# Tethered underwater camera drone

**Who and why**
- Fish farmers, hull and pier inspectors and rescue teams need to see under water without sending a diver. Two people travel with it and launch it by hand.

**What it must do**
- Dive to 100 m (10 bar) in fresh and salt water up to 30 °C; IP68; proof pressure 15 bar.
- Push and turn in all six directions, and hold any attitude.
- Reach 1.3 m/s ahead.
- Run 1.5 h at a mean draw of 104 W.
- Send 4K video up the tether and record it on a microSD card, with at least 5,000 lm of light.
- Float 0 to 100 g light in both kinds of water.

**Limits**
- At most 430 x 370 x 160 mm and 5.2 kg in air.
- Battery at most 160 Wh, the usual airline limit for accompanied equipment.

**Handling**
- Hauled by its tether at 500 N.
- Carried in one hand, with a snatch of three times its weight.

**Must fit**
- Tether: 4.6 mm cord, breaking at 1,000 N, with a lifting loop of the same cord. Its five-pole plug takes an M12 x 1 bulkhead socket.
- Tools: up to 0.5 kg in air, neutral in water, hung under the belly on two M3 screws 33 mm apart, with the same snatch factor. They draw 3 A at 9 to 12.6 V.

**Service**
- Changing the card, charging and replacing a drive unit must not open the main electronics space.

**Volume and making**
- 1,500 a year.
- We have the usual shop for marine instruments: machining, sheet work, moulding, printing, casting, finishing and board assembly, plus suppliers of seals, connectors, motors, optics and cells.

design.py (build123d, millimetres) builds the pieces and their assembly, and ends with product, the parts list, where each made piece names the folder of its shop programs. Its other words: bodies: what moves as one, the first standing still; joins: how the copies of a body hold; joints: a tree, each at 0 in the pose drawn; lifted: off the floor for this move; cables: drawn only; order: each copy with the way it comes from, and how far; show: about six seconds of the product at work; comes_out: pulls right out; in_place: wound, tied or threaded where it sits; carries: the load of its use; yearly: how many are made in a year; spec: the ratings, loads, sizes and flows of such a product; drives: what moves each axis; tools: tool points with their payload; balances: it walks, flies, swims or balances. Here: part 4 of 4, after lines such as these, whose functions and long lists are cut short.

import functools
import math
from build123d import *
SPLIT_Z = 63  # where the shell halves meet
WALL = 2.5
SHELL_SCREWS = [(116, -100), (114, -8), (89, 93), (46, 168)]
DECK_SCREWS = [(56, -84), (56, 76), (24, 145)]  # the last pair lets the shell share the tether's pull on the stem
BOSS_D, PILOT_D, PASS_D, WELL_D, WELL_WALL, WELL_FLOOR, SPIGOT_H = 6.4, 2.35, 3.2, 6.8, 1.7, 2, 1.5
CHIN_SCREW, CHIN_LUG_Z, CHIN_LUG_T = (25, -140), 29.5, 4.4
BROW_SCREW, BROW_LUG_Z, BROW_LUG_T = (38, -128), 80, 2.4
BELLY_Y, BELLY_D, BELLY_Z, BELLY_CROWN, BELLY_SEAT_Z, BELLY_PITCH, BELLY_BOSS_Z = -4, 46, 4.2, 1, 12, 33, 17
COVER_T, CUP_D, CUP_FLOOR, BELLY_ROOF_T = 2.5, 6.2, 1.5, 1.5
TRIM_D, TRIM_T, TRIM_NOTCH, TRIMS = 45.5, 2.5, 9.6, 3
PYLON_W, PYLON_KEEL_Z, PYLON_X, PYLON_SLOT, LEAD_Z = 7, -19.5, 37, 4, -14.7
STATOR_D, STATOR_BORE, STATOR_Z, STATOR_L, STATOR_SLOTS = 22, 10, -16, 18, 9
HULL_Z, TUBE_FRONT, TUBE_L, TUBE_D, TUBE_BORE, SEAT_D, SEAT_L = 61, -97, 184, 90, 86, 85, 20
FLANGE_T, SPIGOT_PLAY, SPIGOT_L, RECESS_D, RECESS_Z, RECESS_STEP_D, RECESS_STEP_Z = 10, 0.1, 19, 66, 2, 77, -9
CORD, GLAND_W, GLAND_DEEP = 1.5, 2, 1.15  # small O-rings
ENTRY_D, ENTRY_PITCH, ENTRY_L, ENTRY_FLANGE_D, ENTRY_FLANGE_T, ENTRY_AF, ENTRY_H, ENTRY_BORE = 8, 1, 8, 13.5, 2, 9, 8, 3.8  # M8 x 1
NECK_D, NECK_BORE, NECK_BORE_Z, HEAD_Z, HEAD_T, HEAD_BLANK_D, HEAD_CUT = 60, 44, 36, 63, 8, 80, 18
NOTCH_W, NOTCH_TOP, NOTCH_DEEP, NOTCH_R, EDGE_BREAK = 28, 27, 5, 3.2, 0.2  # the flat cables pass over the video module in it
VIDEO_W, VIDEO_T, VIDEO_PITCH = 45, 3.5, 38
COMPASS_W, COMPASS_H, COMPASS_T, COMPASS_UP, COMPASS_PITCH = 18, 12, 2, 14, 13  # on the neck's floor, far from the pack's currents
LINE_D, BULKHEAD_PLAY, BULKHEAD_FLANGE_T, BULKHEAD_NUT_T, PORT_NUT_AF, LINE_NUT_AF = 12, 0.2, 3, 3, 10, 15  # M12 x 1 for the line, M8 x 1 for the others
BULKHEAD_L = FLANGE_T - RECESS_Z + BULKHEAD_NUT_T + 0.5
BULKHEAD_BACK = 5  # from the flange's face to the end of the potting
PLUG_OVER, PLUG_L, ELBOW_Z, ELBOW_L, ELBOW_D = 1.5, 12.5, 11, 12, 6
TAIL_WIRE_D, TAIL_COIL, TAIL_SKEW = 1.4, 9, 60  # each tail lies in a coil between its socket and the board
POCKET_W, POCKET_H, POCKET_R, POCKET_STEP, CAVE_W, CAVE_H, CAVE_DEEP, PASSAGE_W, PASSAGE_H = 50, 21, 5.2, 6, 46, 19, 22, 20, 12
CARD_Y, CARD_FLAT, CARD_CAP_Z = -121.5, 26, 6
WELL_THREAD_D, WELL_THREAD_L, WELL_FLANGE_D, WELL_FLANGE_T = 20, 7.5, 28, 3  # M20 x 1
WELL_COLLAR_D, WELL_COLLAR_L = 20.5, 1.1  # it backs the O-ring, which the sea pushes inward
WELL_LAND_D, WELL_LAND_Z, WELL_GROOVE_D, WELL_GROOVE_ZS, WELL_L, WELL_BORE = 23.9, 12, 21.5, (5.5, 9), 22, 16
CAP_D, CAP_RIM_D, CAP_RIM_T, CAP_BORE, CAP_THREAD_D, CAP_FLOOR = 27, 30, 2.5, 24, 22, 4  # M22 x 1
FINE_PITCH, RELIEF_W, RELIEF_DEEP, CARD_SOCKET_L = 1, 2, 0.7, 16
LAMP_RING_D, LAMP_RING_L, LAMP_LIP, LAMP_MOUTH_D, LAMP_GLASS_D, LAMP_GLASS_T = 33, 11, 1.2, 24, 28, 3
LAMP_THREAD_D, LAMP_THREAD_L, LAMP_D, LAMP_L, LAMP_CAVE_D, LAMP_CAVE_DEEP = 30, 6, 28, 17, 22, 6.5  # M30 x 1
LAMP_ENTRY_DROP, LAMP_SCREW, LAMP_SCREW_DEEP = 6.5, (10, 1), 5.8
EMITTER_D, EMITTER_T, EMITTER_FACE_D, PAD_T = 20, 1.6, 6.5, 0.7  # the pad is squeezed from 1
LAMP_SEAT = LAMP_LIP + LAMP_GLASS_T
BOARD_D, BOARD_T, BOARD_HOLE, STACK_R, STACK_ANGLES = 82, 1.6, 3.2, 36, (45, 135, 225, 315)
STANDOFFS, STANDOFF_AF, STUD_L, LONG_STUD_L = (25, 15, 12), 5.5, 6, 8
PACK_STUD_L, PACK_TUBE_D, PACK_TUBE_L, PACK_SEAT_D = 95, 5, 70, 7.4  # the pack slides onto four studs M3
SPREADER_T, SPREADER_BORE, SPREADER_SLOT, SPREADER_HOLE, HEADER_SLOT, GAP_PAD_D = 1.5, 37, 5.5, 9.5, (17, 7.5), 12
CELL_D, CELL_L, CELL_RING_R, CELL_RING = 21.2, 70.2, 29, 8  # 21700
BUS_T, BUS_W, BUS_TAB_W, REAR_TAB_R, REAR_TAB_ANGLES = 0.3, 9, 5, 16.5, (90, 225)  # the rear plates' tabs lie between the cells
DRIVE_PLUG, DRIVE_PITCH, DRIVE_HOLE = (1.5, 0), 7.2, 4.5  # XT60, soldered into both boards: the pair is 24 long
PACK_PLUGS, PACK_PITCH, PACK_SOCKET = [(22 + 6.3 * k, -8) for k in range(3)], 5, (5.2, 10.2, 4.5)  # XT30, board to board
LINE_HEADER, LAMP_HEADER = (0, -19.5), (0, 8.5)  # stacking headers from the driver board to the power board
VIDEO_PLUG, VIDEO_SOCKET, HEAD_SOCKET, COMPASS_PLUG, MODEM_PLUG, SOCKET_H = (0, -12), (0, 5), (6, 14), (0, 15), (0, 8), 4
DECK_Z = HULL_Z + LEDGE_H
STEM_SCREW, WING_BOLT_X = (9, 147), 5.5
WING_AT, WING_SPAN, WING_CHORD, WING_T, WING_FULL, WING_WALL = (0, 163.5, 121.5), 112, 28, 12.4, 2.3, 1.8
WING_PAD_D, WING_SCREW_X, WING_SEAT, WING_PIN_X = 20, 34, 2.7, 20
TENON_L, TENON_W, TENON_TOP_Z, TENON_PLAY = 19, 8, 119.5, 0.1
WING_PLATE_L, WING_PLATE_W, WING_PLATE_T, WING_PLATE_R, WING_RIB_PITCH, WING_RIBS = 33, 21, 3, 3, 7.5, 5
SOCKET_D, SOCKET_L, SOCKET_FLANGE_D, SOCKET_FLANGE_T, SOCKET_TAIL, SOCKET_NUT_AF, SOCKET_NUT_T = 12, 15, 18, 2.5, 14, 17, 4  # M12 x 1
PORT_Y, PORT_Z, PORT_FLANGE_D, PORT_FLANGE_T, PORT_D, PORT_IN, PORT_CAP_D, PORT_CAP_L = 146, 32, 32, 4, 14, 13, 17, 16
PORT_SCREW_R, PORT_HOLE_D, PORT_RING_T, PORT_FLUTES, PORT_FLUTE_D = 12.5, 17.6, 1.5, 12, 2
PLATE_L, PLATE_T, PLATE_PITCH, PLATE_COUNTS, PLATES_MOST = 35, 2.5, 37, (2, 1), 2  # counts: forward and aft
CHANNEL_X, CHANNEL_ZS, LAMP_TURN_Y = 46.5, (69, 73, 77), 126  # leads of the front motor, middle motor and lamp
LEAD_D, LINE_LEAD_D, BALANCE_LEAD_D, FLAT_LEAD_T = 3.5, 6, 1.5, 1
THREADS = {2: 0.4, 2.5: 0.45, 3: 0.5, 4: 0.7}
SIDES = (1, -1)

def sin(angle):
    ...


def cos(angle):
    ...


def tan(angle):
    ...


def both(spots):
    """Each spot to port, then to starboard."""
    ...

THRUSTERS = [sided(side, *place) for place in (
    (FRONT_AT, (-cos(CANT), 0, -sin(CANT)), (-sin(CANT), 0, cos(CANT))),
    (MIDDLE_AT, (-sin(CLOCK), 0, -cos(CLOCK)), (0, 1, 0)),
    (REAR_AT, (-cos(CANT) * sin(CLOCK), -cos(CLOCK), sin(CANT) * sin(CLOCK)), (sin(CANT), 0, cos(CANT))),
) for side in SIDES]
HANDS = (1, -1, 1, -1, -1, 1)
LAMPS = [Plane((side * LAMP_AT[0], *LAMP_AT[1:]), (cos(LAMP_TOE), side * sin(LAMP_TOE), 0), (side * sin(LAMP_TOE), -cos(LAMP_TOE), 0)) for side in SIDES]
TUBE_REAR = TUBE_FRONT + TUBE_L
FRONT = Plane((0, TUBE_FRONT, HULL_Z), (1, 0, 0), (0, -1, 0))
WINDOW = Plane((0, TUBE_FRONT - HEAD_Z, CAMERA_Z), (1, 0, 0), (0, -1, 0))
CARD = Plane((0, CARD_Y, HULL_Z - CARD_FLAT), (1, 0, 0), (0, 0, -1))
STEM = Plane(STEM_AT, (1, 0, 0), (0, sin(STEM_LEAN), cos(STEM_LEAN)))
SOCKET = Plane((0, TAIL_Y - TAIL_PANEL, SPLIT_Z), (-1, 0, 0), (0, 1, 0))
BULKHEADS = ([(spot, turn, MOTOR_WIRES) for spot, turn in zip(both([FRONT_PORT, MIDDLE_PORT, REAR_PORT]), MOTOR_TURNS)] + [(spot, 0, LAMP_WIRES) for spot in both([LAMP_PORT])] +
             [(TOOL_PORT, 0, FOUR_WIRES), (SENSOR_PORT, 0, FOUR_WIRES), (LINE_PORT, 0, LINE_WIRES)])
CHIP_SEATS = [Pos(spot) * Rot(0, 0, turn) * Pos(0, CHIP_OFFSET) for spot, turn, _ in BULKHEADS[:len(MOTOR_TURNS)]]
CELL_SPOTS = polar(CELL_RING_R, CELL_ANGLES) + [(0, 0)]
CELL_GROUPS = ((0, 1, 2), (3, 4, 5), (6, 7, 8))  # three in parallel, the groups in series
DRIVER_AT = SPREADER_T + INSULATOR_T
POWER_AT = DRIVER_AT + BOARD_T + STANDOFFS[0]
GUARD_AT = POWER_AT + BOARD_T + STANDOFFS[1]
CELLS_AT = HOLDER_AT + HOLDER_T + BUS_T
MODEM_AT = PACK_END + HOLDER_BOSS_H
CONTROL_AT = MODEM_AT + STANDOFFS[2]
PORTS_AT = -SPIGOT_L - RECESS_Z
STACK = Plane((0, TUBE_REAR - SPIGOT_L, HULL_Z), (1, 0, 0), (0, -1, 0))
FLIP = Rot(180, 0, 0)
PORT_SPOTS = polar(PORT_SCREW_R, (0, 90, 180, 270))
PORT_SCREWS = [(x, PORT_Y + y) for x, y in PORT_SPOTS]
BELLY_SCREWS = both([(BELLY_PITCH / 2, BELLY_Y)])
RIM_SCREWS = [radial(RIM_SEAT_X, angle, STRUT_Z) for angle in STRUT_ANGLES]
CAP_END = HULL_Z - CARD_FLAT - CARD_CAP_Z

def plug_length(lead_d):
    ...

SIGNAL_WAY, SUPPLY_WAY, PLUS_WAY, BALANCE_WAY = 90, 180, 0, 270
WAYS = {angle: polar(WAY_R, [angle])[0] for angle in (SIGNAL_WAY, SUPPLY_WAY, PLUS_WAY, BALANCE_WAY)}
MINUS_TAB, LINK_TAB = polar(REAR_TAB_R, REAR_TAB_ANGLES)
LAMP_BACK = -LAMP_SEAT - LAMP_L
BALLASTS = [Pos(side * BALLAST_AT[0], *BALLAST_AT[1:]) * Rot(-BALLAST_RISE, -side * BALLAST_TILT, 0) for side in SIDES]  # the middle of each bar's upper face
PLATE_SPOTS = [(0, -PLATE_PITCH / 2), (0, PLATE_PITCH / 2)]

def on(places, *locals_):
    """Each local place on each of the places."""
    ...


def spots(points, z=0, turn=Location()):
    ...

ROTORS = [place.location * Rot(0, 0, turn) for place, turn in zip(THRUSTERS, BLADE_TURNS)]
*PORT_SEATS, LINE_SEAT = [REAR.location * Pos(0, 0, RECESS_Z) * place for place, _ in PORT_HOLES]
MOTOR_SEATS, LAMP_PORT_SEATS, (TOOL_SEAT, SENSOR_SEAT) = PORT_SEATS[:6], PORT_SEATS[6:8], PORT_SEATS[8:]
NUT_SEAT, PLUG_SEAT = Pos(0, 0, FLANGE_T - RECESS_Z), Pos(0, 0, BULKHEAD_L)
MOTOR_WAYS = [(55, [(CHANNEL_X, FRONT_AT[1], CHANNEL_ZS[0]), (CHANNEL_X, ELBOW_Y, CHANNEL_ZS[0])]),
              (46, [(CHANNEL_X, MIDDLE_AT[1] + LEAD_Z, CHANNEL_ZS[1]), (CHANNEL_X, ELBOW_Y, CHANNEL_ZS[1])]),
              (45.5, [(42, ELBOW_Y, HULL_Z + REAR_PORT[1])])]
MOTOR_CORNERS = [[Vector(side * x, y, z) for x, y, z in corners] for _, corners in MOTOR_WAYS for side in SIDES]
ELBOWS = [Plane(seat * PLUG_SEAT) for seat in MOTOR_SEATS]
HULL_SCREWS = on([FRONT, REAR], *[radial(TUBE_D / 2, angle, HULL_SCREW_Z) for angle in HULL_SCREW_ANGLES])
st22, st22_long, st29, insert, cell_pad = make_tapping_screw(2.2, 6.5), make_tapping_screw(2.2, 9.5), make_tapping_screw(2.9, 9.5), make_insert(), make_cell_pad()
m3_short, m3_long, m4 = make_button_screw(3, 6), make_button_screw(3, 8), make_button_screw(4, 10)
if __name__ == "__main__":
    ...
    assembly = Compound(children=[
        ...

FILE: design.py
        *[place * m3_long for place in spots(both([(WING_BOLT_X, WING_AT[1])]), TENON_TOP_Z + WING_PLATE_T)],  # Wing bolt
        *[place * st22 for place in spots(both([(WING_SCREW_X, WING_AT[1])]), WING_AT[2] - WING_SEAT, FLIP)],  # Wing screw
        *[place * st29 for place in spots(both(DECK_SCREWS), DECK_Z, FLIP)],  # Deck screw
        *[place * st29 for place in spots(both([BROW_SCREW]), BROW_LUG_Z, FLIP)],  # Brow screw
        *[place * st29 for place in spots(both(SHELL_SCREWS), SPLIT_Z - SPIGOT_H - WELL_FLOOR, FLIP)],  # Shell screw
        *[place * st22 for place in spots(both([CHIN_SCREW]), CHIN_LUG_Z - WELL_FLOOR, FLIP)],  # Chin screw
        *[place * insert for place in spots(BELLY_SCREWS, BELLY_SEAT_Z, FLIP)],  # Belly insert
        *[place * m3_short for place in spots(BELLY_SCREWS, BELLY_SEAT_Z - CUP_FLOOR, FLIP)],  # Belly screw
        *[place * m3_long for place in spots(PORT_SCREWS, PORT_Z - PORT_RING_T, FLIP)],  # Port screw
    ])


# ---------------------------------------------------------------- leads
def lead(d, finish, *corners):
    """A cable along straight runs between these corners, bent to a little over three diameters at each."""
    corners = [Vector(corner) for corner in corners]
    ways = [(b - a).normalized() for a, b in zip(corners, corners[1:])]
    stations = [(corners[0], ways[0])]
    for corner, before, after in zip(corners[1:], ways, ways[1:]):
        half, radius = before.get_angle(after) / 2, 3.05 * d
        middle = corner + (after - before).normalized() * radius * (1 / cos(half) - 1)
        stations += [(corner - before * radius * tan(half), before), (middle, (before + after).normalized()), (corner + after * radius * tan(half), after)]
    stations.append((corners[-1], ways[-1]))
    return {"d": d, "finish": finish, "through": [["frame", list(at), list(way)] for at, way in stations]}


def in_stack(x, up, level):
    return STACK.from_local_coords((x, up, level))


def axial(d, finish, spot, start, end):
    return lead(d, finish, in_stack(*spot, start), in_stack(*spot, end))


def plug_end(seat, lead_d):
    return (seat * PLUG_SEAT * Pos(0, 0, plug_length(lead_d))).position


def tail(spot):
    place = STACK.location * Pos(spot) * Rot(0, 0, math.degrees(math.atan2(spot[1], spot[0])) + TAIL_SKEW)
    start, turn = PORTS_AT + BULKHEAD_BACK, [(0, 0), (TAIL_COIL, 0), (TAIL_COIL, TAIL_COIL), (0, TAIL_COIL), (0, 0)]
    corners = [(0, 0, start), *[(x, y, start + TAIL_COIL / 2 + k * (DRIVER_AT - start - TAIL_COIL) / 4) for k, (x, y) in enumerate(turn)], (0, 0, DRIVER_AT)]
    return lead(TAIL_WIRE_D, "grey plastic", *[(place * Pos(corner)).position for corner in corners])


def motor_lead(unit):
    pylon = [THRUSTERS[unit].from_local_coords((x, 0, LEAD_Z)) for x in (STATOR_D / 2, MOTOR_WAYS[unit // 2][0])]
    return lead(LEAD_D, "black rubber", *pylon, *MOTOR_CORNERS[unit], ELBOWS[unit].from_local_coords((ELBOW_L, 0, ELBOW_Z)))


def lamp_lead(unit):
    side, end = SIDES[unit], plug_end(LAMP_PORT_SEATS[unit], LEAD_D)
    start = [LAMPS[unit].from_local_coords((0, -LAMP_ENTRY_DROP, z)) for z in (PAD_T - LAMP_SEAT - LAMP_CAVE_DEEP, LAMP_BACK - 2 * ENTRY_H)]
    return lead(LEAD_D, "black rubber", *start, *[(side * CHANNEL_X, y, CHANNEL_ZS[2]) for y in (-70, LAMP_TURN_Y)], (end.X, LAMP_TURN_Y, end.Z), end)


def line_lead():
    start, end = SOCKET.from_local_coords((0, 0, -SOCKET_TAIL)), plug_end(LINE_SEAT, LINE_LEAD_D)
    return lead(LINE_LEAD_D, "black rubber", start, start - (0, 10, 0), end + (0, 12, 0), end)


def tool_lead():
    start, end = Vector(0, PORT_Y - PORT_D / 2, PORT_Z + PORT_IN - 3), plug_end(TOOL_SEAT, LEAD_D)
    return lead(LEAD_D, "black rubber", start, start - (0, 13.5, 0), end + (0, 4.2, 0), end)


def over_video(x):
    """A flat cable's corners from the neck, through the notch over the video module and back into a socket on its open face."""
    turn = VIDEO_FACE - 4
    return [in_stack(x, VIDEO_PASS, VIDEO_AT + NOTCH_DEEP / 2), in_stack(x, VIDEO_PASS, turn), in_stack(x, HEAD_SOCKET[1], turn), in_stack(x, HEAD_SOCKET[1], VIDEO_FACE)]


def camera_lead():
    x, start = HEAD_SOCKET[0], WINDOW.from_local_coords((0, 0, -CAVE_DEEP))
    return lead(FLAT_LEAD_T, "brown plastic", start, start + (0, 12, 0), in_stack(x, NECK_BORE / 2 - 3, VIDEO_AT + 10), *over_video(x))


def card_lead():
    x = -HEAD_SOCKET[0]
    return lead(FLAT_LEAD_T, "grey plastic", CARD.from_local_coords((0, 0, WELL_L - CARD_SOCKET_L)), (0, CARD_Y, HULL_Z - 12), in_stack(x, NECK_BORE / 2 - 3, VIDEO_AT + 8), *over_video(x))


def compass_lead():
    """With a loop, like the video lead."""
    floor, level, loop = VIDEO_AT - RECESS_Z + NECK_BORE_Z - COMPASS_T, CONTROL_TOP + SOCKET_H + 4, 7 - RECESS_D / 2
    return lead(FLAT_LEAD_T, "grey plastic", in_stack(0, COMPASS_UP, floor), in_stack(0, COMPASS_UP, floor - 5), in_stack(0, VIDEO_PASS, VIDEO_AT + NOTCH_DEEP),
                in_stack(0, COMPASS_PASS, VIDEO_AT), in_stack(0, COMPASS_PASS, level), in_stack(loop, COMPASS_PASS, level),
                in_stack(loop, COMPASS_PLUG[1], level), in_stack(*COMPASS_PLUG, level), in_stack(*COMPASS_PLUG, CONTROL_TOP))


def modem_lead():
    """A flat cable that folds back between two side-entry sockets."""
    (x, y), low, high = MODEM_PLUG, MODEM_AT + BOARD_T + SOCKET_H / 2, CONTROL_AT - SOCKET_H / 2
    return lead(0.8, "grey plastic", in_stack(x, y + 2, low), in_stack(x, y + 10, low), in_stack(x, y + 10, high), in_stack(x, y + 1, high))


def video_lead():
    """A flat cable with a loop, so that it can be plugged while the front closure is drawn off."""
    middle, loop = (CONTROL_TOP + SOCKET_H + VIDEO_FACE) / 2, RECESS_D / 2 - 7
    return lead(FLAT_LEAD_T, "grey plastic", in_stack(*VIDEO_PLUG, CONTROL_TOP), in_stack(*VIDEO_PLUG, middle), in_stack(loop, VIDEO_PLUG[1], middle), in_stack(loop, VIDEO_SOCKET[1], middle),
                in_stack(*VIDEO_SOCKET, middle), in_stack(*VIDEO_SOCKET, VIDEO_FACE))


POLES = ((1, "red plastic"), (-1, "black plastic"))
VIDEO_AT = TUBE_REAR - SPIGOT_L - TUBE_FRONT + RECESS_Z
VIDEO_FACE, VIDEO_PASS, COMPASS_PASS = VIDEO_AT - VIDEO_T - SOCKET_H, VIDEO_W / 2 + 1.2 * FLAT_LEAD_T, NOTCH_TOP - 1.2 * FLAT_LEAD_T
DRIVER_TOP, POWER_TOP, CONTROL_TOP = DRIVER_AT + BOARD_T, POWER_AT + BOARD_T, CONTROL_AT + BOARD_T


# ---------------------------------------------------------------- product
def copies(name, count, unit=0):
    """The copies of a piece in one of several like units."""
    return [f"{name}-{unit * count + k + 1}" for k in range(count)]


def put(names, way=None, travel=None):
    step = {"put": [names] if isinstance(names, str) else names}
    return step if way is None else {**step, "from": list(Vector(way)), "travel": travel}


def each(names, places, travel):
    """Each copy comes down the z of its own place."""
    return [put(name, Plane(place).z_dir, travel) for name, place in zip(names, places)]


def made(folder, material, finish, **more):
    return {"folder": folder, "material": material, "finish": finish, **more}


def bought(name, material, finish, grams, **more):
    return {"bought": name, "material": material, "finish": finish, "grams": grams, **more}


def thread(male, d, pitch, start, end, place=Location()):
    return {"male": male, "d": d, "pitch": pitch, "from": list((place * Pos(0, 0, start)).position), "to": list((place * Pos(0, 0, end)).position)}


def standoff_piece(length, stud):
    return bought(f"male-female hexagon standoff M3 x {length} + {stud}, 5.5 across flats, aluminium", "aluminium", "aluminium", round(0.071 * length, 2),
                  threads=[thread(True, 3, 0.5, -0.75, -stud), thread(False, 3, 0.5, length, length - STUD_L)])


def bulkhead_piece(name, d, grams):
    return bought(f"{name}, M{d} x 1 with a flat, rear mounting, with flexible silicone tails 70 long", "aluminium and glass-filled epoxy", ANODISED, grams,
                  threads=[thread(True, d, FINE_PITCH, BULKHEAD_L / 2, BULKHEAD_L)])


def nut_piece(d, across):
    return bought(f"thin panel nut M{d}x1, hexagon {across}, {BULKHEAD_NUT_T} thick, aluminium", "aluminium", ANODISED, round(0.0027 * BULKHEAD_NUT_T * (0.87 * across ** 2 - 0.7 * d ** 2), 1),
                  threads=[thread(False, d, FINE_PITCH, 0, BULKHEAD_NUT_T)])


def plug_piece(name, grams):
    return bought(f"{name}, push-on, keyed, moulded onto its lead", "rubber CR", "black rubber", grams)


def propeller_of(unit):
    return f"{'Right' if HANDS[unit] > 0 else 'Left'} propeller-{HANDS[:unit + 1].count(HANDS[unit])}"


def thruster_steps(unit):
    n, place = unit + 1, THRUSTERS[unit]
    axis, side = place.z_dir, -Plane(ROTORS[unit]).x_dir
    rotor = [put(f"Rotor bell-{n}"), put(f"Rotor shaft-{n}", -axis, 12), put(f"Shaft clip-{2 * n}", side, 20), put(f"Magnet ring-{n}", -axis, 35)]
    motor = [put(f"Motor base-{n}"), put(f"Bush-{2 * n - 1}", axis, 6), put(f"Bush-{2 * n}", -axis, 6), put(f"Stator-{n}", axis, 22), put(f"@rotor {n}", axis, 32),
             put(f"Thrust washer-{n}", -axis, 5), put(f"Shaft clip-{2 * n - 1}", side, 20)]
    thruster = [put(f"Motor carrier-{n}"), put(f"@motor {n}", axis, 16), put(copies("Motor screw", 3, unit), -axis, 20), put(f"Round cone-{n}", -axis, 12),
                put(f"Cone screw-{n}", -axis, 25), put(propeller_of(unit), axis, 25), put(copies("Propeller screw", 2, unit), axis, 8), put(f"Duct-{n}", axis, 35),
                *each(copies("Rim screw", 2, unit), on([place], *RIM_SCREWS), 12), put(f"Pylon screw-{n}", -axis, 12), put(f"Pointed cone-{n}", axis, 15), put(copies("Stay screw", 3, unit), axis, 12)]
    return [{"group": f"rotor {n}", "steps": rotor}, {"group": f"motor {n}", "steps": motor}, {"group": f"thruster {n}", "steps": thruster}]


def fit_thruster(unit):
    foot = THRUSTERS[unit].x_dir
    return [put(f"@thruster {unit + 1}", -foot, 60), put(copies("Foot screw", 2, unit), foot, 12)]


def lamp_steps(unit):
    n, beam = unit + 1, LAMPS[unit].z_dir
    front = [put(f"{name}-{n}", beam, 12) for name in ("Thermal pad", "Emitter", "Reflector", "Lamp seal", "Lamp glass", "Lamp ring")]
    back = [put(f"Port seal-{len(PORT_SEATS) + 1 + n}", -beam, 5), put(f"Cable entry-{n}", -beam, 12)]
    return {"group": f"lamp {n}", "steps": [put(f"Lamp housing-{n}"), *back, *front]}


def stretched_on(names):
    return {"put": names, "in_place": "opened"}


UNITS = ["front port", "front starboard", "middle port", "middle starboard", "rear port", "rear starboard"]
AHEAD, ASTERN, ABOVE, BELOW = (0, -1, 0), (0, 1, 0), (0, 0, 1), (0, 0, -1)
PAINT, BLACK, ANODISED = "#8d8a92 paint", "#1b1b1d plastic", "black anodised aluminium"
ALUMINIUM, STAINLESS, HOUSING, FILLED = "aluminium 6061-T6", "stainless steel 316", "PC-ABS", "PA6-GF30"
MOTOR = "flooded brushless outrunner motor 2214 as potted stator and coated magnet ring, 350 KV, 12 V 60 W"
CAMERA = "camera module 1/2.3 inch 12 MP with 166 degree f/2.5 lens, 3.3 V 1 W"
PORT_THREAD = [thread(True, ENTRY_D, ENTRY_PITCH, -CORD, -ENTRY_L)]
TOP_SPEED = 3200 * 6  # degrees a second
MATED = [*zip(copies("Motor plug", 6), copies("Motor socket", 6)), *zip(copies("Lamp plug", 2), copies("Lamp socket", 2)), ("Tool plug-1", "Tool socket-1"), ("Line plug-1", "Line socket-1")]
SEALED = [*zip([socket for _, socket in MATED[:-1]] + ["Depth sensor-1"], copies("Port seal", len(PORT_SEATS))), ("Line socket-1", "Line seal-1")]

product = {
    "name": "Underwater camera drone with six thrusters",
    "yearly": 1500,
    "pieces": {
        "Frame": made("frame", "aluminium 5052-H32", "aluminium"),
        "Upper shell": made("upper_shell", HOUSING, PAINT),
        "Lower shell": made("lower_shell", HOUSING, PAINT),
        "Nose": made("nose", HOUSING, PAINT),
        # The floats, 151 and 357 g, are of rigid closed-cell polyurethane of 0.24 g/cm3, a subsea grade for 100 m with a margin, which is heavier than plain foam and doesn't give
        "Upper float": made("upper_float", "foam", "#2a2a2c plastic"),
        "Lower float": made("lower_float", "foam", "#2a2a2c plastic"),
        "Belly cover": made("belly_cover", HOUSING, PAINT),
        "Trim weight": made("trim_weight", STAINLESS, "stainless steel"),
        "Ballast": made("ballast", STAINLESS, "stainless steel"),
        "Ballast plate": made("ballast_plate", STAINLESS, "stainless steel"),
        "Port ring": made("port_ring", STAINLESS, "stainless steel"),
        "Tail stem": made("tail_stem", ALUMINIUM, PAINT),
        "Wing bottom": made("wing_bottom", HOUSING, PAINT),
        "Wing plate": made("wing_plate", "aluminium 5052-H32", "aluminium"),
        "Wing top": made("wing_top", HOUSING, PAINT),
        "Duct": made("duct", HOUSING, PAINT),
        "Motor carrier": made("motor_carrier", FILLED, BLACK),
        "Round cone": made("round_cone", FILLED, BLACK),
        "Pointed cone": made("pointed_cone", FILLED, BLACK),
        "Right propeller": made("right_propeller", FILLED, BLACK),
        "Left propeller": made("left_propeller", FILLED, BLACK),
        "Motor base": made("motor_base", ALUMINIUM, ANODISED),
        "Rotor bell": made("rotor_bell", ALUMINIUM, ANODISED),
        "Rotor shaft": made("rotor_shaft", STAINLESS, "stainless steel"),
        "Pressure tube": made("pressure_tube", ALUMINIUM, ANODISED),
        "Front closure": made("front_closure", ALUMINIUM, ANODISED, threads=[thread(False, WELL_THREAD_D, FINE_PITCH, -GLAND_DEEP, -WELL_THREAD_L, FRONT.location.inverse() * CARD.location)]),
        "Rear closure": made("rear_closure", ALUMINIUM, ANODISED),
        "Bezel": made("bezel", ALUMINIUM, ANODISED),
        "Lens mask": made("lens_mask", "ABS", BLACK),
        "Card well": made("card_well", ALUMINIUM, ANODISED, threads=[thread(True, WELL_THREAD_D, FINE_PITCH, -WELL_COLLAR_L - RELIEF_W, -WELL_THREAD_L), thread(True, CAP_THREAD_D, FINE_PITCH, WELL_LAND_Z + RELIEF_W, WELL_L)]),
        "Card cap": made("card_cap", STAINLESS, "stainless steel", threads=[thread(False, CAP_THREAD_D, FINE_PITCH, WELL_LAND_Z + 0.5, CAP_END - CAP_FLOOR - RELIEF_W)]),
        "Lamp housing": made("lamp_housing", ALUMINIUM, ANODISED, threads=[thread(True, LAMP_THREAD_D, FINE_PITCH, 0, 1 - LAMP_THREAD_L)]),
        "Lamp ring": made("lamp_ring", ALUMINIUM, ANODISED, threads=[thread(False, LAMP_THREAD_D, FINE_PITCH, -LAMP_RING_L, -LAMP_LIP - 1 - RELIEF_W)]),
        "Reflector": made("reflector", ALUMINIUM, "polished aluminium"),
        "Heat spreader": made("heat_spreader", "aluminium 5052-H32", "aluminium"),
        "Insulator": made("insulator", "PET", "white plastic"),
        "Driver board": made("driver_board", "FR4", "green plastic"),
        "Power board": made("power_board", "FR4", "green plastic"),
        "Control board": made("control_board", "FR4", "green plastic"),
        "Cell holder": made("cell_holder", "PC-ABS V0", BLACK),
        "Minus plate": made("minus_plate", "copper", "copper"),
        "Rear link": made("rear_link", "copper", "copper"),
        "Front link": made("front_link", "copper", "copper"),
        "Plus plate": made("plus_plate", "copper", "copper"),
        # Motors and lamps are cooled by the water round them, and may run for 30 seconds in air.
        "Stator": bought(MOTOR, "electrical steel, copper and epoxy", BLACK, 36),
        "Magnet ring": bought(MOTOR, "steel and neodymium, epoxy coated", "nickel", 24),
        "Bush": bought("flanged plain bush 4 x 5.5 x 4, flange 9.5, for use under water", "acetal with PTFE", "dark grey plastic", 0.12),
        "Tether loop": bought("tether cord 4.6 mm, 1000 N, as a lifting loop", "aramid cord in a rubber jacket", "#e3dc1e plastic", 2),
        "Tether socket": bought("underwater bulkhead socket M12 x 1 with a flat, 5 poles, 12.6 V 10 A, with moulded lead of 2 x 1 and 3 x 0.25 mm2", STAINLESS, "stainless steel", 18, threads=[thread(True, SOCKET_D, FINE_PITCH, 0, SOCKET_L)]),
        "Socket nut": bought("thin panel nut M12x1, hexagon 17, 4 thick, stainless", STAINLESS, "stainless steel", 4, threads=[thread(False, SOCKET_D, FINE_PITCH, 0, SOCKET_NUT_T)]),
        "Tool port": bought("underwater flange socket with fluted blanking cap, 4 poles, 12 V 3 A, with moulded lead", STAINLESS, "stainless steel", 48,
                            threads=[thread(False, 3, THREADS[3], -WALL, -WALL - PORT_FLANGE_T, Pos(spot)) for spot in PORT_SPOTS]),
        "Cable entry": bought("potted cable penetrator M8 x 1 for 3.5 mm cable", "aluminium", ANODISED, 2.5, threads=PORT_THREAD),
        "Test plug": bought("pressure relief valve 0.7 bar, 4 mm bore, with vacuum test port, M8 x 1", "aluminium", ANODISED, 3, threads=PORT_THREAD),
        "Motor socket": bulkhead_piece("underwater bulkhead socket, 3 poles, 12.6 V 8 A", ENTRY_D, 5),
        "Lamp socket": bulkhead_piece("underwater bulkhead socket, 2 poles, 12.6 V 8 A", ENTRY_D, 5),
        "Tool socket": bulkhead_piece("underwater bulkhead socket, 4 poles, 12.6 V 4 A", ENTRY_D, 5),
        "Line socket": bulkhead_piece("underwater bulkhead socket, 5 poles, 12.6 V 12 A", LINE_D, 11),
        "Depth sensor": bulkhead_piece("gel-filled depth and temperature sensor 30 bar, 3.3 V", ENTRY_D, 5),
        "Port nut": nut_piece(ENTRY_D, PORT_NUT_AF),
        "Line nut": nut_piece(LINE_D, LINE_NUT_AF),
        "Motor plug": plug_piece("underwater elbow plug, 3 poles, 8 A", 2),
        "Lamp plug": plug_piece("underwater plug, 2 poles, 8 A", 1.5),
        "Tool plug": plug_piece("underwater plug, 4 poles, 4 A", 1.5),
        "Line plug": plug_piece("underwater plug, 5 poles, 12 A", 3.5),
        "Compass": bought("three-axis compass module 18 x 12 with lead, 3.3 V", "FR4 and epoxy", BLACK, 1),
        "Camera": bought(CAMERA, "aluminium and FR4", BLACK, 17),
        "Camera lens": bought(CAMERA, "glass", "#6a3fb0 paint", 2),
        "Window": bought("toughened glass window 59 x 30 x 4, lapped to -0.1", "glass", "clear", 17),
        "Window seal": bought("O-ring 45 x 1.5, NBR 70", "rubber NBR", "black rubber", 0.3),
        "Video module": bought("4K video encoder module 45 x 45 on a heat spreader, 5 V 4 W", "aluminium and FR4", "green plastic", 20),
        "Card socket": bought("microSD card socket cartridge 16 x 16 with lead", "PBT", BLACK, 3),
        "Emitter": bought("COB LED 3000 lm 5500 K on a 20 mm metal-core board, 9 V 24 W", "aluminium", "#e6d25a plastic", 1.5),
        "Thermal pad": bought("soft silicone thermal pad 20 x 1, 5 W/mK", "silicone", "grey plastic", 0.8),
        "Gap pad": bought(f"thermal gap pad of silicone putty {GAP_PAD_D} x 0.75, 6 W/mK", "silicone", "grey plastic", 0.25),
        "Lamp glass": bought("toughened glass disc 28 x 3", "glass", "clear", 4.6),
        # The cells' supplier cuts its protection board to the stack's outline
        "Protection board": bought("3S lithium-ion protection and balancing board with thermistor, 12.6 V 60 A, round 82, with three XT30 sockets", "FR4 and copper", "blue plastic", 32),
        "Modem": bought("two-wire broadband power-line modem module, 5 V 2 W", "FR4", "green plastic", 9),
        "Cell": bought("lithium-ion cell 21700, 3.6 V 4.9 Ah 15 A, sleeved, with an insulating ring round its plus pole", "steel", "#3f7fbf plastic", 69),
        "Cell pad": bought("self-adhesive foam dot 12 x 1.5", "foam", BLACK, 0.02),
        "Desiccant": bought("silica gel sachet 2 g", "paper", "white plastic", 2),
        "Driver standoff": standoff_piece(STANDOFFS[0], LONG_STUD_L),
        "Board standoff": standoff_piece(STANDOFFS[1], STUD_L),
        "Short standoff": bought(f"female-female hexagon standoff M3 x {STANDOFFS[2]}, 5.5 across flats, aluminium", "aluminium", "aluminium", 0.65, threads=[thread(False, 3, 0.5, 0, STANDOFFS[2])]),
        "Pack standoff": bought(f"round spacer {PACK_TUBE_D} x {BOARD_HOLE} x {PACK_TUBE_L}, aluminium", "aluminium", "aluminium", 2.2),
        "Belly insert": {"bought": "INSERT M3x4"},
        "Hull seal": {"bought": "ORING 81x2.5"},
        "Port seal": {"bought": "ORING 8x1.5"},
        "Line seal": {"bought": "ORING 12x1.5"},
        "Well seal": {"bought": "ORING 20.5x1.5"},

        "Cap seal": {"bought": "ORING 21.5x1.5"},  # with silicone grease, like all O-rings
        "Lamp seal": {"bought": "ORING 22.5x1.5"},
        **{name: {"bought": size, "material": "stainless steel 316", "finish": "stainless steel"} for size, names in {
            "ISO7089 M4": ["Thrust washer"],
            "DIN6799 3.2": ["Shaft clip"],
            "ISO7045 M2x5": ["Propeller screw", "Camera screw", "Compass screw"],
            "ISO4762 M2.5x6": ["Motor screw"],
            "ISO4762 M2.5x8": ["Video screw"],
            "ISO10642 M2.5x10": ["Bezel screw"],
            f"ROD M3x{PACK_STUD_L}": ["Pack stud"],
            "ISO7380 M3x6": ["Hull screw", "Board screw", "Belly screw"],
            "ISO7380 M3x8": ["Lamp screw", "Wing bolt", "Port screw", "Ballast screw"],
            "ISO7380 M4x10": ["Frame screw", "Stem screw"],
            "TAPPING 2.2x6.5": ["Cone screw", "Rim screw", "Stay screw", "Pack screw", "Modem screw", "Wing screw", "Chin screw"],
            "TAPPING 2.2x9.5": ["Pylon screw"],
            "TAPPING 2.9x9.5": ["Foot screw", "Deck screw", "Brow screw", "Shell screw"],
        }.items() for name in names},
    },
    "bodies": {
        "frame": ["Frame-1"],
        "card cap": ["Card cap-1"],
        **{f"{name} rotor": [f"{piece}-{unit + 1}" for piece in ("Rotor bell", "Rotor shaft", "Magnet ring", "Thrust washer")] +
           [propeller_of(unit), *copies("Shaft clip", 2, unit), *copies("Propeller screw", 2, unit)] for unit, name in enumerate(UNITS)},
    },
    "joins": [
        *[[bush, f"Motor base-{unit + 1}", "press"] for unit in range(len(UNITS)) for bush in copies("Bush", 2, unit)],
        *[[f"{a}-{unit + 1}", f"{b}-{unit + 1}", "glue"] for unit in range(len(UNITS))  # retaining compound
          for a, b in (("Stator", "Motor base"), ("Magnet ring", "Rotor bell"), ("Rotor shaft", "Rotor bell"))],
        *[[f"{plate}-1", f"Cell-{k + 1}", "weld"] for plate, groups in (("Minus plate", [0]), ("Front link", [0, 1]), ("Rear link", [1, 2]), ("Plus plate", [2])) for group in groups for k in CELL_GROUPS[group]],
        *[[tube, holder, "glue"] for tube in copies("Pack standoff", 4) for holder in copies("Cell holder", 2)],
        *[["Insulator-1", name, "glue"] for name in ("Driver board-1", "Heat spreader-1")],  # the film is self-adhesive on both faces
        *[[pad, "Driver board-1", "glue"] for pad in copies("Gap pad", len(CHIP_SEATS))],  # tacky on one face
        *[[plug, socket, "snap"] for plug, socket in MATED],
        *[[bar, "Lower float-1", "glue"] for bar in copies("Ballast", 2)],
        ["Card socket-1", "Card well-1", "glue"],
        *[[pad, "Front link-1" if k < CELL_GROUPS[2][0] else "Plus plate-1", "glue"] for k, pad in enumerate(copies("Cell pad", len(CELL_SPOTS)))],
        *[[insert, "Lower shell-1", "press"] for insert in copies("Belly insert", 2)],  # melted in with a hot tip
        ["Desiccant-1", "Cell holder-2", "glue"],  # double-sided tape
        ["Tether loop-1", "Tail stem-1", "tie"],
    ],
    "joints": [
        *[{"name": name, "type": "hinge", "on": "frame", "moves": f"{name} rotor", "at": list(place.origin), "axis": list(place.z_dir)} for name, place in zip(UNITS, THRUSTERS)],
        # The cap leaves its thread after half of this range, and is then drawn straight off
        {"name": "card cap", "type": "screw", "on": "frame", "moves": "card cap", "at": list(CARD.origin), "axis": list(CARD.z_dir), "pitch": FINE_PITCH,
         "range": [0, 360 * (WELL_L - WELL_FLANGE_T) / FINE_PITCH], "comes_out": True, "lifted": True},
    ],
    # Direct drive at 0.027 N m an ampere: 4.4 A rated, 6.6 A peak.
    "drives": [{"joint": name, "by": [f"Stator-{unit + 1}", f"Magnet ring-{unit + 1}"], "rated": 0.12, "peak": 0.18, "speed": TOP_SPEED} for unit, name in enumerate(UNITS)],
    # It has no arm. A tool of an estimated 0.5 kg in air, neutral in water, brings its own saddle and two longer screws for the belly's inserts
    "tools": [{"on": "Belly cover-1", "at": [0, BELLY_Y, BELLY_Z], "payload_kg": 0.5}],
    "balances": True,  # it swims
    # Pack rail, 10.8 V (12.6 V full): nine cells, 3S3P, good for 45 A, and their 60 A protection board, whose thermistor lies on the cells, are one unit; it plugs into three XT30, 45 A together,
    # before the power board's 50 A fuse and its shunt. Drives, lamps, tool and logic take 35 A at their ratings, and would take 48 A with all six drives at their peak:
    # the control board reads the shunt and throttles the drives to hold the sum under 42 A, so that the pack never trips and the link stays up. It ends each drive's peak after 2 seconds.
    # Charge rail, 12.6 V 10 A: from the tether socket on two cores of 1 mm2 to the line socket, then on six header pins to a 12 A fuse and an ideal diode, so that the wet socket carries no voltage from the pack.
    # Drive rail, 10.8 V, 26 A rated and 40 A peak for the six motors: from the power board's cut-off transistors through an XT60 plug to the six sensorless drivers, 8 A peak each;
    # a three-core lead with a wet plug to each stator. No encoders, no brakes. An I2C switch reaches each driver, for its motor's data and for its speed, current and faults.
    # Lamp rails, 9 V 2.5 A each: two current regulators on the power board, through a header to the lamp sockets; a two-core lead with a wet plug to each emitter.
    # Tool rail, 9 to 12.6 V 3 A: from the drive rail through its own fuse on the driver board; a four-core lead with a wet plug to the tool port.
    # Logic rail, 5 V 2 A: converter on the power board; through the supply harness to the control board, and on to the modem and the video module, which feeds camera and card.
    # It runs only while a bridge in the tether's plug ties the socket's fifth pole to ground: that is the vehicle's on switch.
    # Sensor rail, 3.3 V 0.2 A: regulator on the control board; gyroscope and accelerometer on that board, the compass on its own lead, depth sensor and I2C switch through the supply harness.
    # Stop: the pilot's lock button, or a silent tether, makes the control board drop the enable line, which opens the drive rail and with it the tool rail. The lock also dims the lamps.
    # Each motor's lead is bedded in sealant in its pylon's slot. The thermistor's pair runs with the front balance lead, and is drawn as one with it
    "cables": [
        *[motor_lead(unit) for unit in range(len(UNITS))],
        *[lamp_lead(unit) for unit in range(len(LAMPS))],
        line_lead(),
        tool_lead(),
        *[tail(spot) for spot, _, _ in BULKHEADS],
        axial(LEAD_D, "grey plastic", WAYS[SIGNAL_WAY], DRIVER_TOP, CONTROL_AT),
        axial(LEAD_D, "grey plastic", WAYS[SUPPLY_WAY], POWER_TOP, CONTROL_AT),
        axial(LEAD_D, "red plastic", WAYS[PLUS_WAY], GUARD_AT, CELLS_AT + CELL_L),
        axial(BALANCE_LEAD_D, "white plastic", WAYS[BALANCE_WAY], GUARD_AT, CELLS_AT + CELL_L),
        axial(LEAD_D, "black plastic", MINUS_TAB, GUARD_AT, CELLS_AT - BUS_T),
        axial(BALANCE_LEAD_D, "white plastic", LINK_TAB, GUARD_AT, CELLS_AT - BUS_T),
        *[axial(LEAD_D, colour, (x, y + side * PACK_PITCH / 2), POWER_TOP, GUARD_AT - PACK_SOCKET[2]) for x, y in PACK_PLUGS for side, colour in POLES],
        *[axial(LEAD_D, colour, (DRIVE_PLUG[0] + side * DRIVE_PITCH / 2, DRIVE_PLUG[1]), DRIVER_TOP, POWER_AT) for side, colour in POLES],
        *[axial(LEAD_D, "black plastic", spot, DRIVER_TOP, POWER_AT) for spot in (LINE_HEADER, LAMP_HEADER)],
        modem_lead(),
        video_lead(),
        camera_lead(),
        card_lead(),
        compass_lead(),
    ],
    "order": [
        *[group for unit in range(len(UNITS)) for group in thruster_steps(unit)],
        *[lamp_steps(unit) for unit in range(len(LAMPS))],
        {"group": "camera", "steps": [put(["Camera-1", "Camera lens-1"])]},
        {"group": "card holder", "steps": [put("Card well-1"), stretched_on(copies("Cap seal", 2) + ["Well seal-1"])]},
        {"group": "head", "steps": [
            put("Front closure-1"), stretched_on(copies("Hull seal", 2)), put("@camera", AHEAD, 25), put(copies("Camera screw", 2), AHEAD, 30), put("Lens mask-1", AHEAD, 10),
            put("Window seal-1", AHEAD, 5), put("Window-1", AHEAD, 5), put("Bezel-1", AHEAD, 8), put(copies("Bezel screw", 4), AHEAD, 12),
            put("@card holder", BELOW, 30), put("Card socket-1", BELOW, 20), put("Compass-1", ASTERN, 60), put(copies("Compass screw", 2), ASTERN, 60),
            put("Video module-1", ASTERN, 25), put(copies("Video screw", 4), ASTERN, 30)]},
        {"group": "cells", "steps": [
            put("Front link-1"), put(copies("Cell", 6), ASTERN, 5), put("Rear link-1", ASTERN, 5), put([f"Cell-{k + 1}" for k in CELL_GROUPS[2]], AHEAD, 75),
            put("Plus plate-1", AHEAD, 5), put("Minus plate-1", ASTERN, 5), put(copies("Cell pad", len(CELL_SPOTS)), AHEAD, 5)]},
        {"group": "pack", "steps": [
            put("Cell holder-1"), put("@cells", AHEAD, 12), put(copies("Pack standoff", 4), AHEAD, 75), put("Cell holder-2", AHEAD, 12),
            put("Protection board-1", ASTERN, 12), put(copies("Pack screw", 2), ASTERN, 12)]},
        *[{"group": f"port {k + 1}", "steps": [put(socket), put(seal, ASTERN, 25)]} for k, (socket, seal) in enumerate(SEALED)],
        {"group": "drivers", "steps": [put("Driver board-1"), put(copies("Gap pad", len(CHIP_SEATS)), ASTERN, 5), put("Insulator-1", ASTERN, 5), put("Heat spreader-1", ASTERN, 5)]},
        # The sockets are nutted tight first. Their tails are soldered while the driver board stands open beside the closure, and coil up in the recess as it goes on.
        {"group": "stack", "steps": [
            put("Rear closure-1"), stretched_on(copies("Hull seal", 2, 1)), *[put(f"@port {k + 1}", AHEAD, 45) for k in range(len(SEALED))],
            put("Line nut-1", ASTERN, 15), put(copies("Port nut", len(PORT_SEATS)), ASTERN, 15), put(f"Port seal-{len(PORT_SEATS) + 1}", ASTERN, 15), put("Test plug-1", ASTERN, 22),
            *[put(names, AHEAD, 12) for names in ("@drivers", copies("Driver standoff", 4), "Power board-1", copies("Board standoff", 4), copies("Pack stud", 4))],
            put("@pack", AHEAD, PACK_STUD_L),
            *[put(names, AHEAD, 12) for names in (copies("Short standoff", 4), "Modem-1", copies("Modem screw", 2), "Desiccant-1", "Control board-1", copies("Board screw", 4))]]},
        {"group": "hull", "steps": [put("Pressure tube-1"), put("@stack", ASTERN, 170), put("@head", AHEAD, 25), *each(copies("Hull screw", 8), HULL_SCREWS, 12)]},
        {"group": "tail", "steps": [
            put("Tail stem-1"), put("Wing bottom-1", ABOVE, 15), put("Wing plate-1", ABOVE, 15), put(copies("Wing bolt", 2), ABOVE, 15),
            put("Wing top-1", ABOVE, 15), put(copies("Wing screw", 2), BELOW, 12)]},
        {"group": "keel", "steps": [put("Lower float-1"), put(copies("Ballast", 2), BELOW, 30), *[put(name, BELOW, 30) for name in copies("Ballast plate", 2 * sum(PLATE_COUNTS))],
                                    *[put(copies("Ballast screw", len(PLATE_SPOTS), k), -Plane(place).z_dir, 20) for k, place in enumerate(BALLASTS)]]},
        {"group": "belly", "steps": [put("Lower shell-1"), put(copies("Belly insert", 2), BELOW, 15)]},
        put("Frame-1"),
        *[step for unit, lamp in enumerate(LAMPS) for step in (put(f"@lamp {unit + 1}", lamp.z_dir, 25), put(copies("Lamp screw", 2, unit), -lamp.z_dir, 10))],
        *[step for unit in (0, 1, 4, 5) for step in fit_thruster(unit)],
        put("@hull", BELOW, 110), put(copies("Frame screw", 4), ABOVE, 30),
        put(copies("Motor plug", 2) + copies("Motor plug", 2, 2) + copies("Lamp plug", 2), ASTERN, 10),
        put("Upper float-1", ABOVE, 50), put("Upper shell-1", ABOVE, 80), put(copies("Deck screw", 2 * len(DECK_SCREWS)), BELOW, 70),
        *fit_thruster(2), *fit_thruster(3), put(copies("Motor plug", 2, 1), ASTERN, 10),
        put("@tail", STEM.z_dir, 40), put(copies("Stem screw", 2), BELOW, 70), {"put": ["Tether loop-1"], "in_place": "tied"},
        put("Tether socket-1", BELOW, 60), put("Line plug-1", ASTERN, 10),
        put("@keel", BELOW, 85), put("Nose-1", AHEAD, 80), put(copies("Brow screw", 2), BELOW, 70),
        put("Tool plug-1", ASTERN, 10), put("Tool port-1", BELOW, 35),
        put("@belly", BELOW, 70), put(copies("Shell screw", 2 * len(SHELL_SCREWS)) + copies("Chin screw", 2), BELOW, 65), put("Socket nut-1", ASTERN, 15),
        put("Port ring-1", BELOW, 25), put(copies("Port screw", 4), BELOW, 30),
        put("Card cap-1", BELOW, 30), *[put(name, BELOW, 15) for name in copies("Trim weight", TRIMS)], put("Belly cover-1", BELOW, 15), put(copies("Belly screw", 2), BELOW, 20),
    ],
    "show": [
        {"light": True, "seconds": 0.5},
        *[{"move": {name: -360 * hand * turns for name, hand, turns in zip(UNITS, HANDS, so_far)}, "seconds": 1.5, "steady": True}
          for so_far in ((3, 3, 0, 0, 2, 2), (1, 1, 4, 4, 4, 4), (1, 1, 8, 0, 4, 4), (-2, -2, 8, 0, 2, 2))],
    ],
    # Hauled by the tether at half its breaking load, which frame and upper shell bear together, and of which 354 N press the loop up against its groove's shoulder, or against the wing's plate should it jump the groove;
    # carried by the wing with a jerk; the tool's weight with the same jerk.
    "carries": [{"on": ["Tail stem-1"], "newtons": 500, "way": [0, cos(15), sin(15)]}, {"on": ["Wing plate-1"], "newtons": 354, "way": list(STEM.z_dir)},
                {"on": ["Wing bottom-1"], "newtons": 150, "way": [0, cos(15), sin(15)]}, {"on": ["Belly cover-1"], "newtons": 17}],
    # With the floats at their true density it weighs 4.56 kg and displaces 4.6 litres: 30 g light in fresh water without the trim weights, and 80 g light in the sea with all three.
    # Taking the ballast plates off gives 90 g more lift, and two more plates take 30 g away.
    # Its centre of buoyancy lies 0.9 mm above its centre of mass, and 1.7 with the trim weights, so it floats upright and level with the drives off, and still turns to any attitude.
    # The 10 bar, 100 m of water, press on the tube from outside
    "spec": {"size": [331, 383, 143], "grams": 4600, "volts": 10.8, "watts": 104, "ip": 68, "run_hours": 1.5, "loads": [{"in": "Pressure tube-1", "bar": 10}]},
}
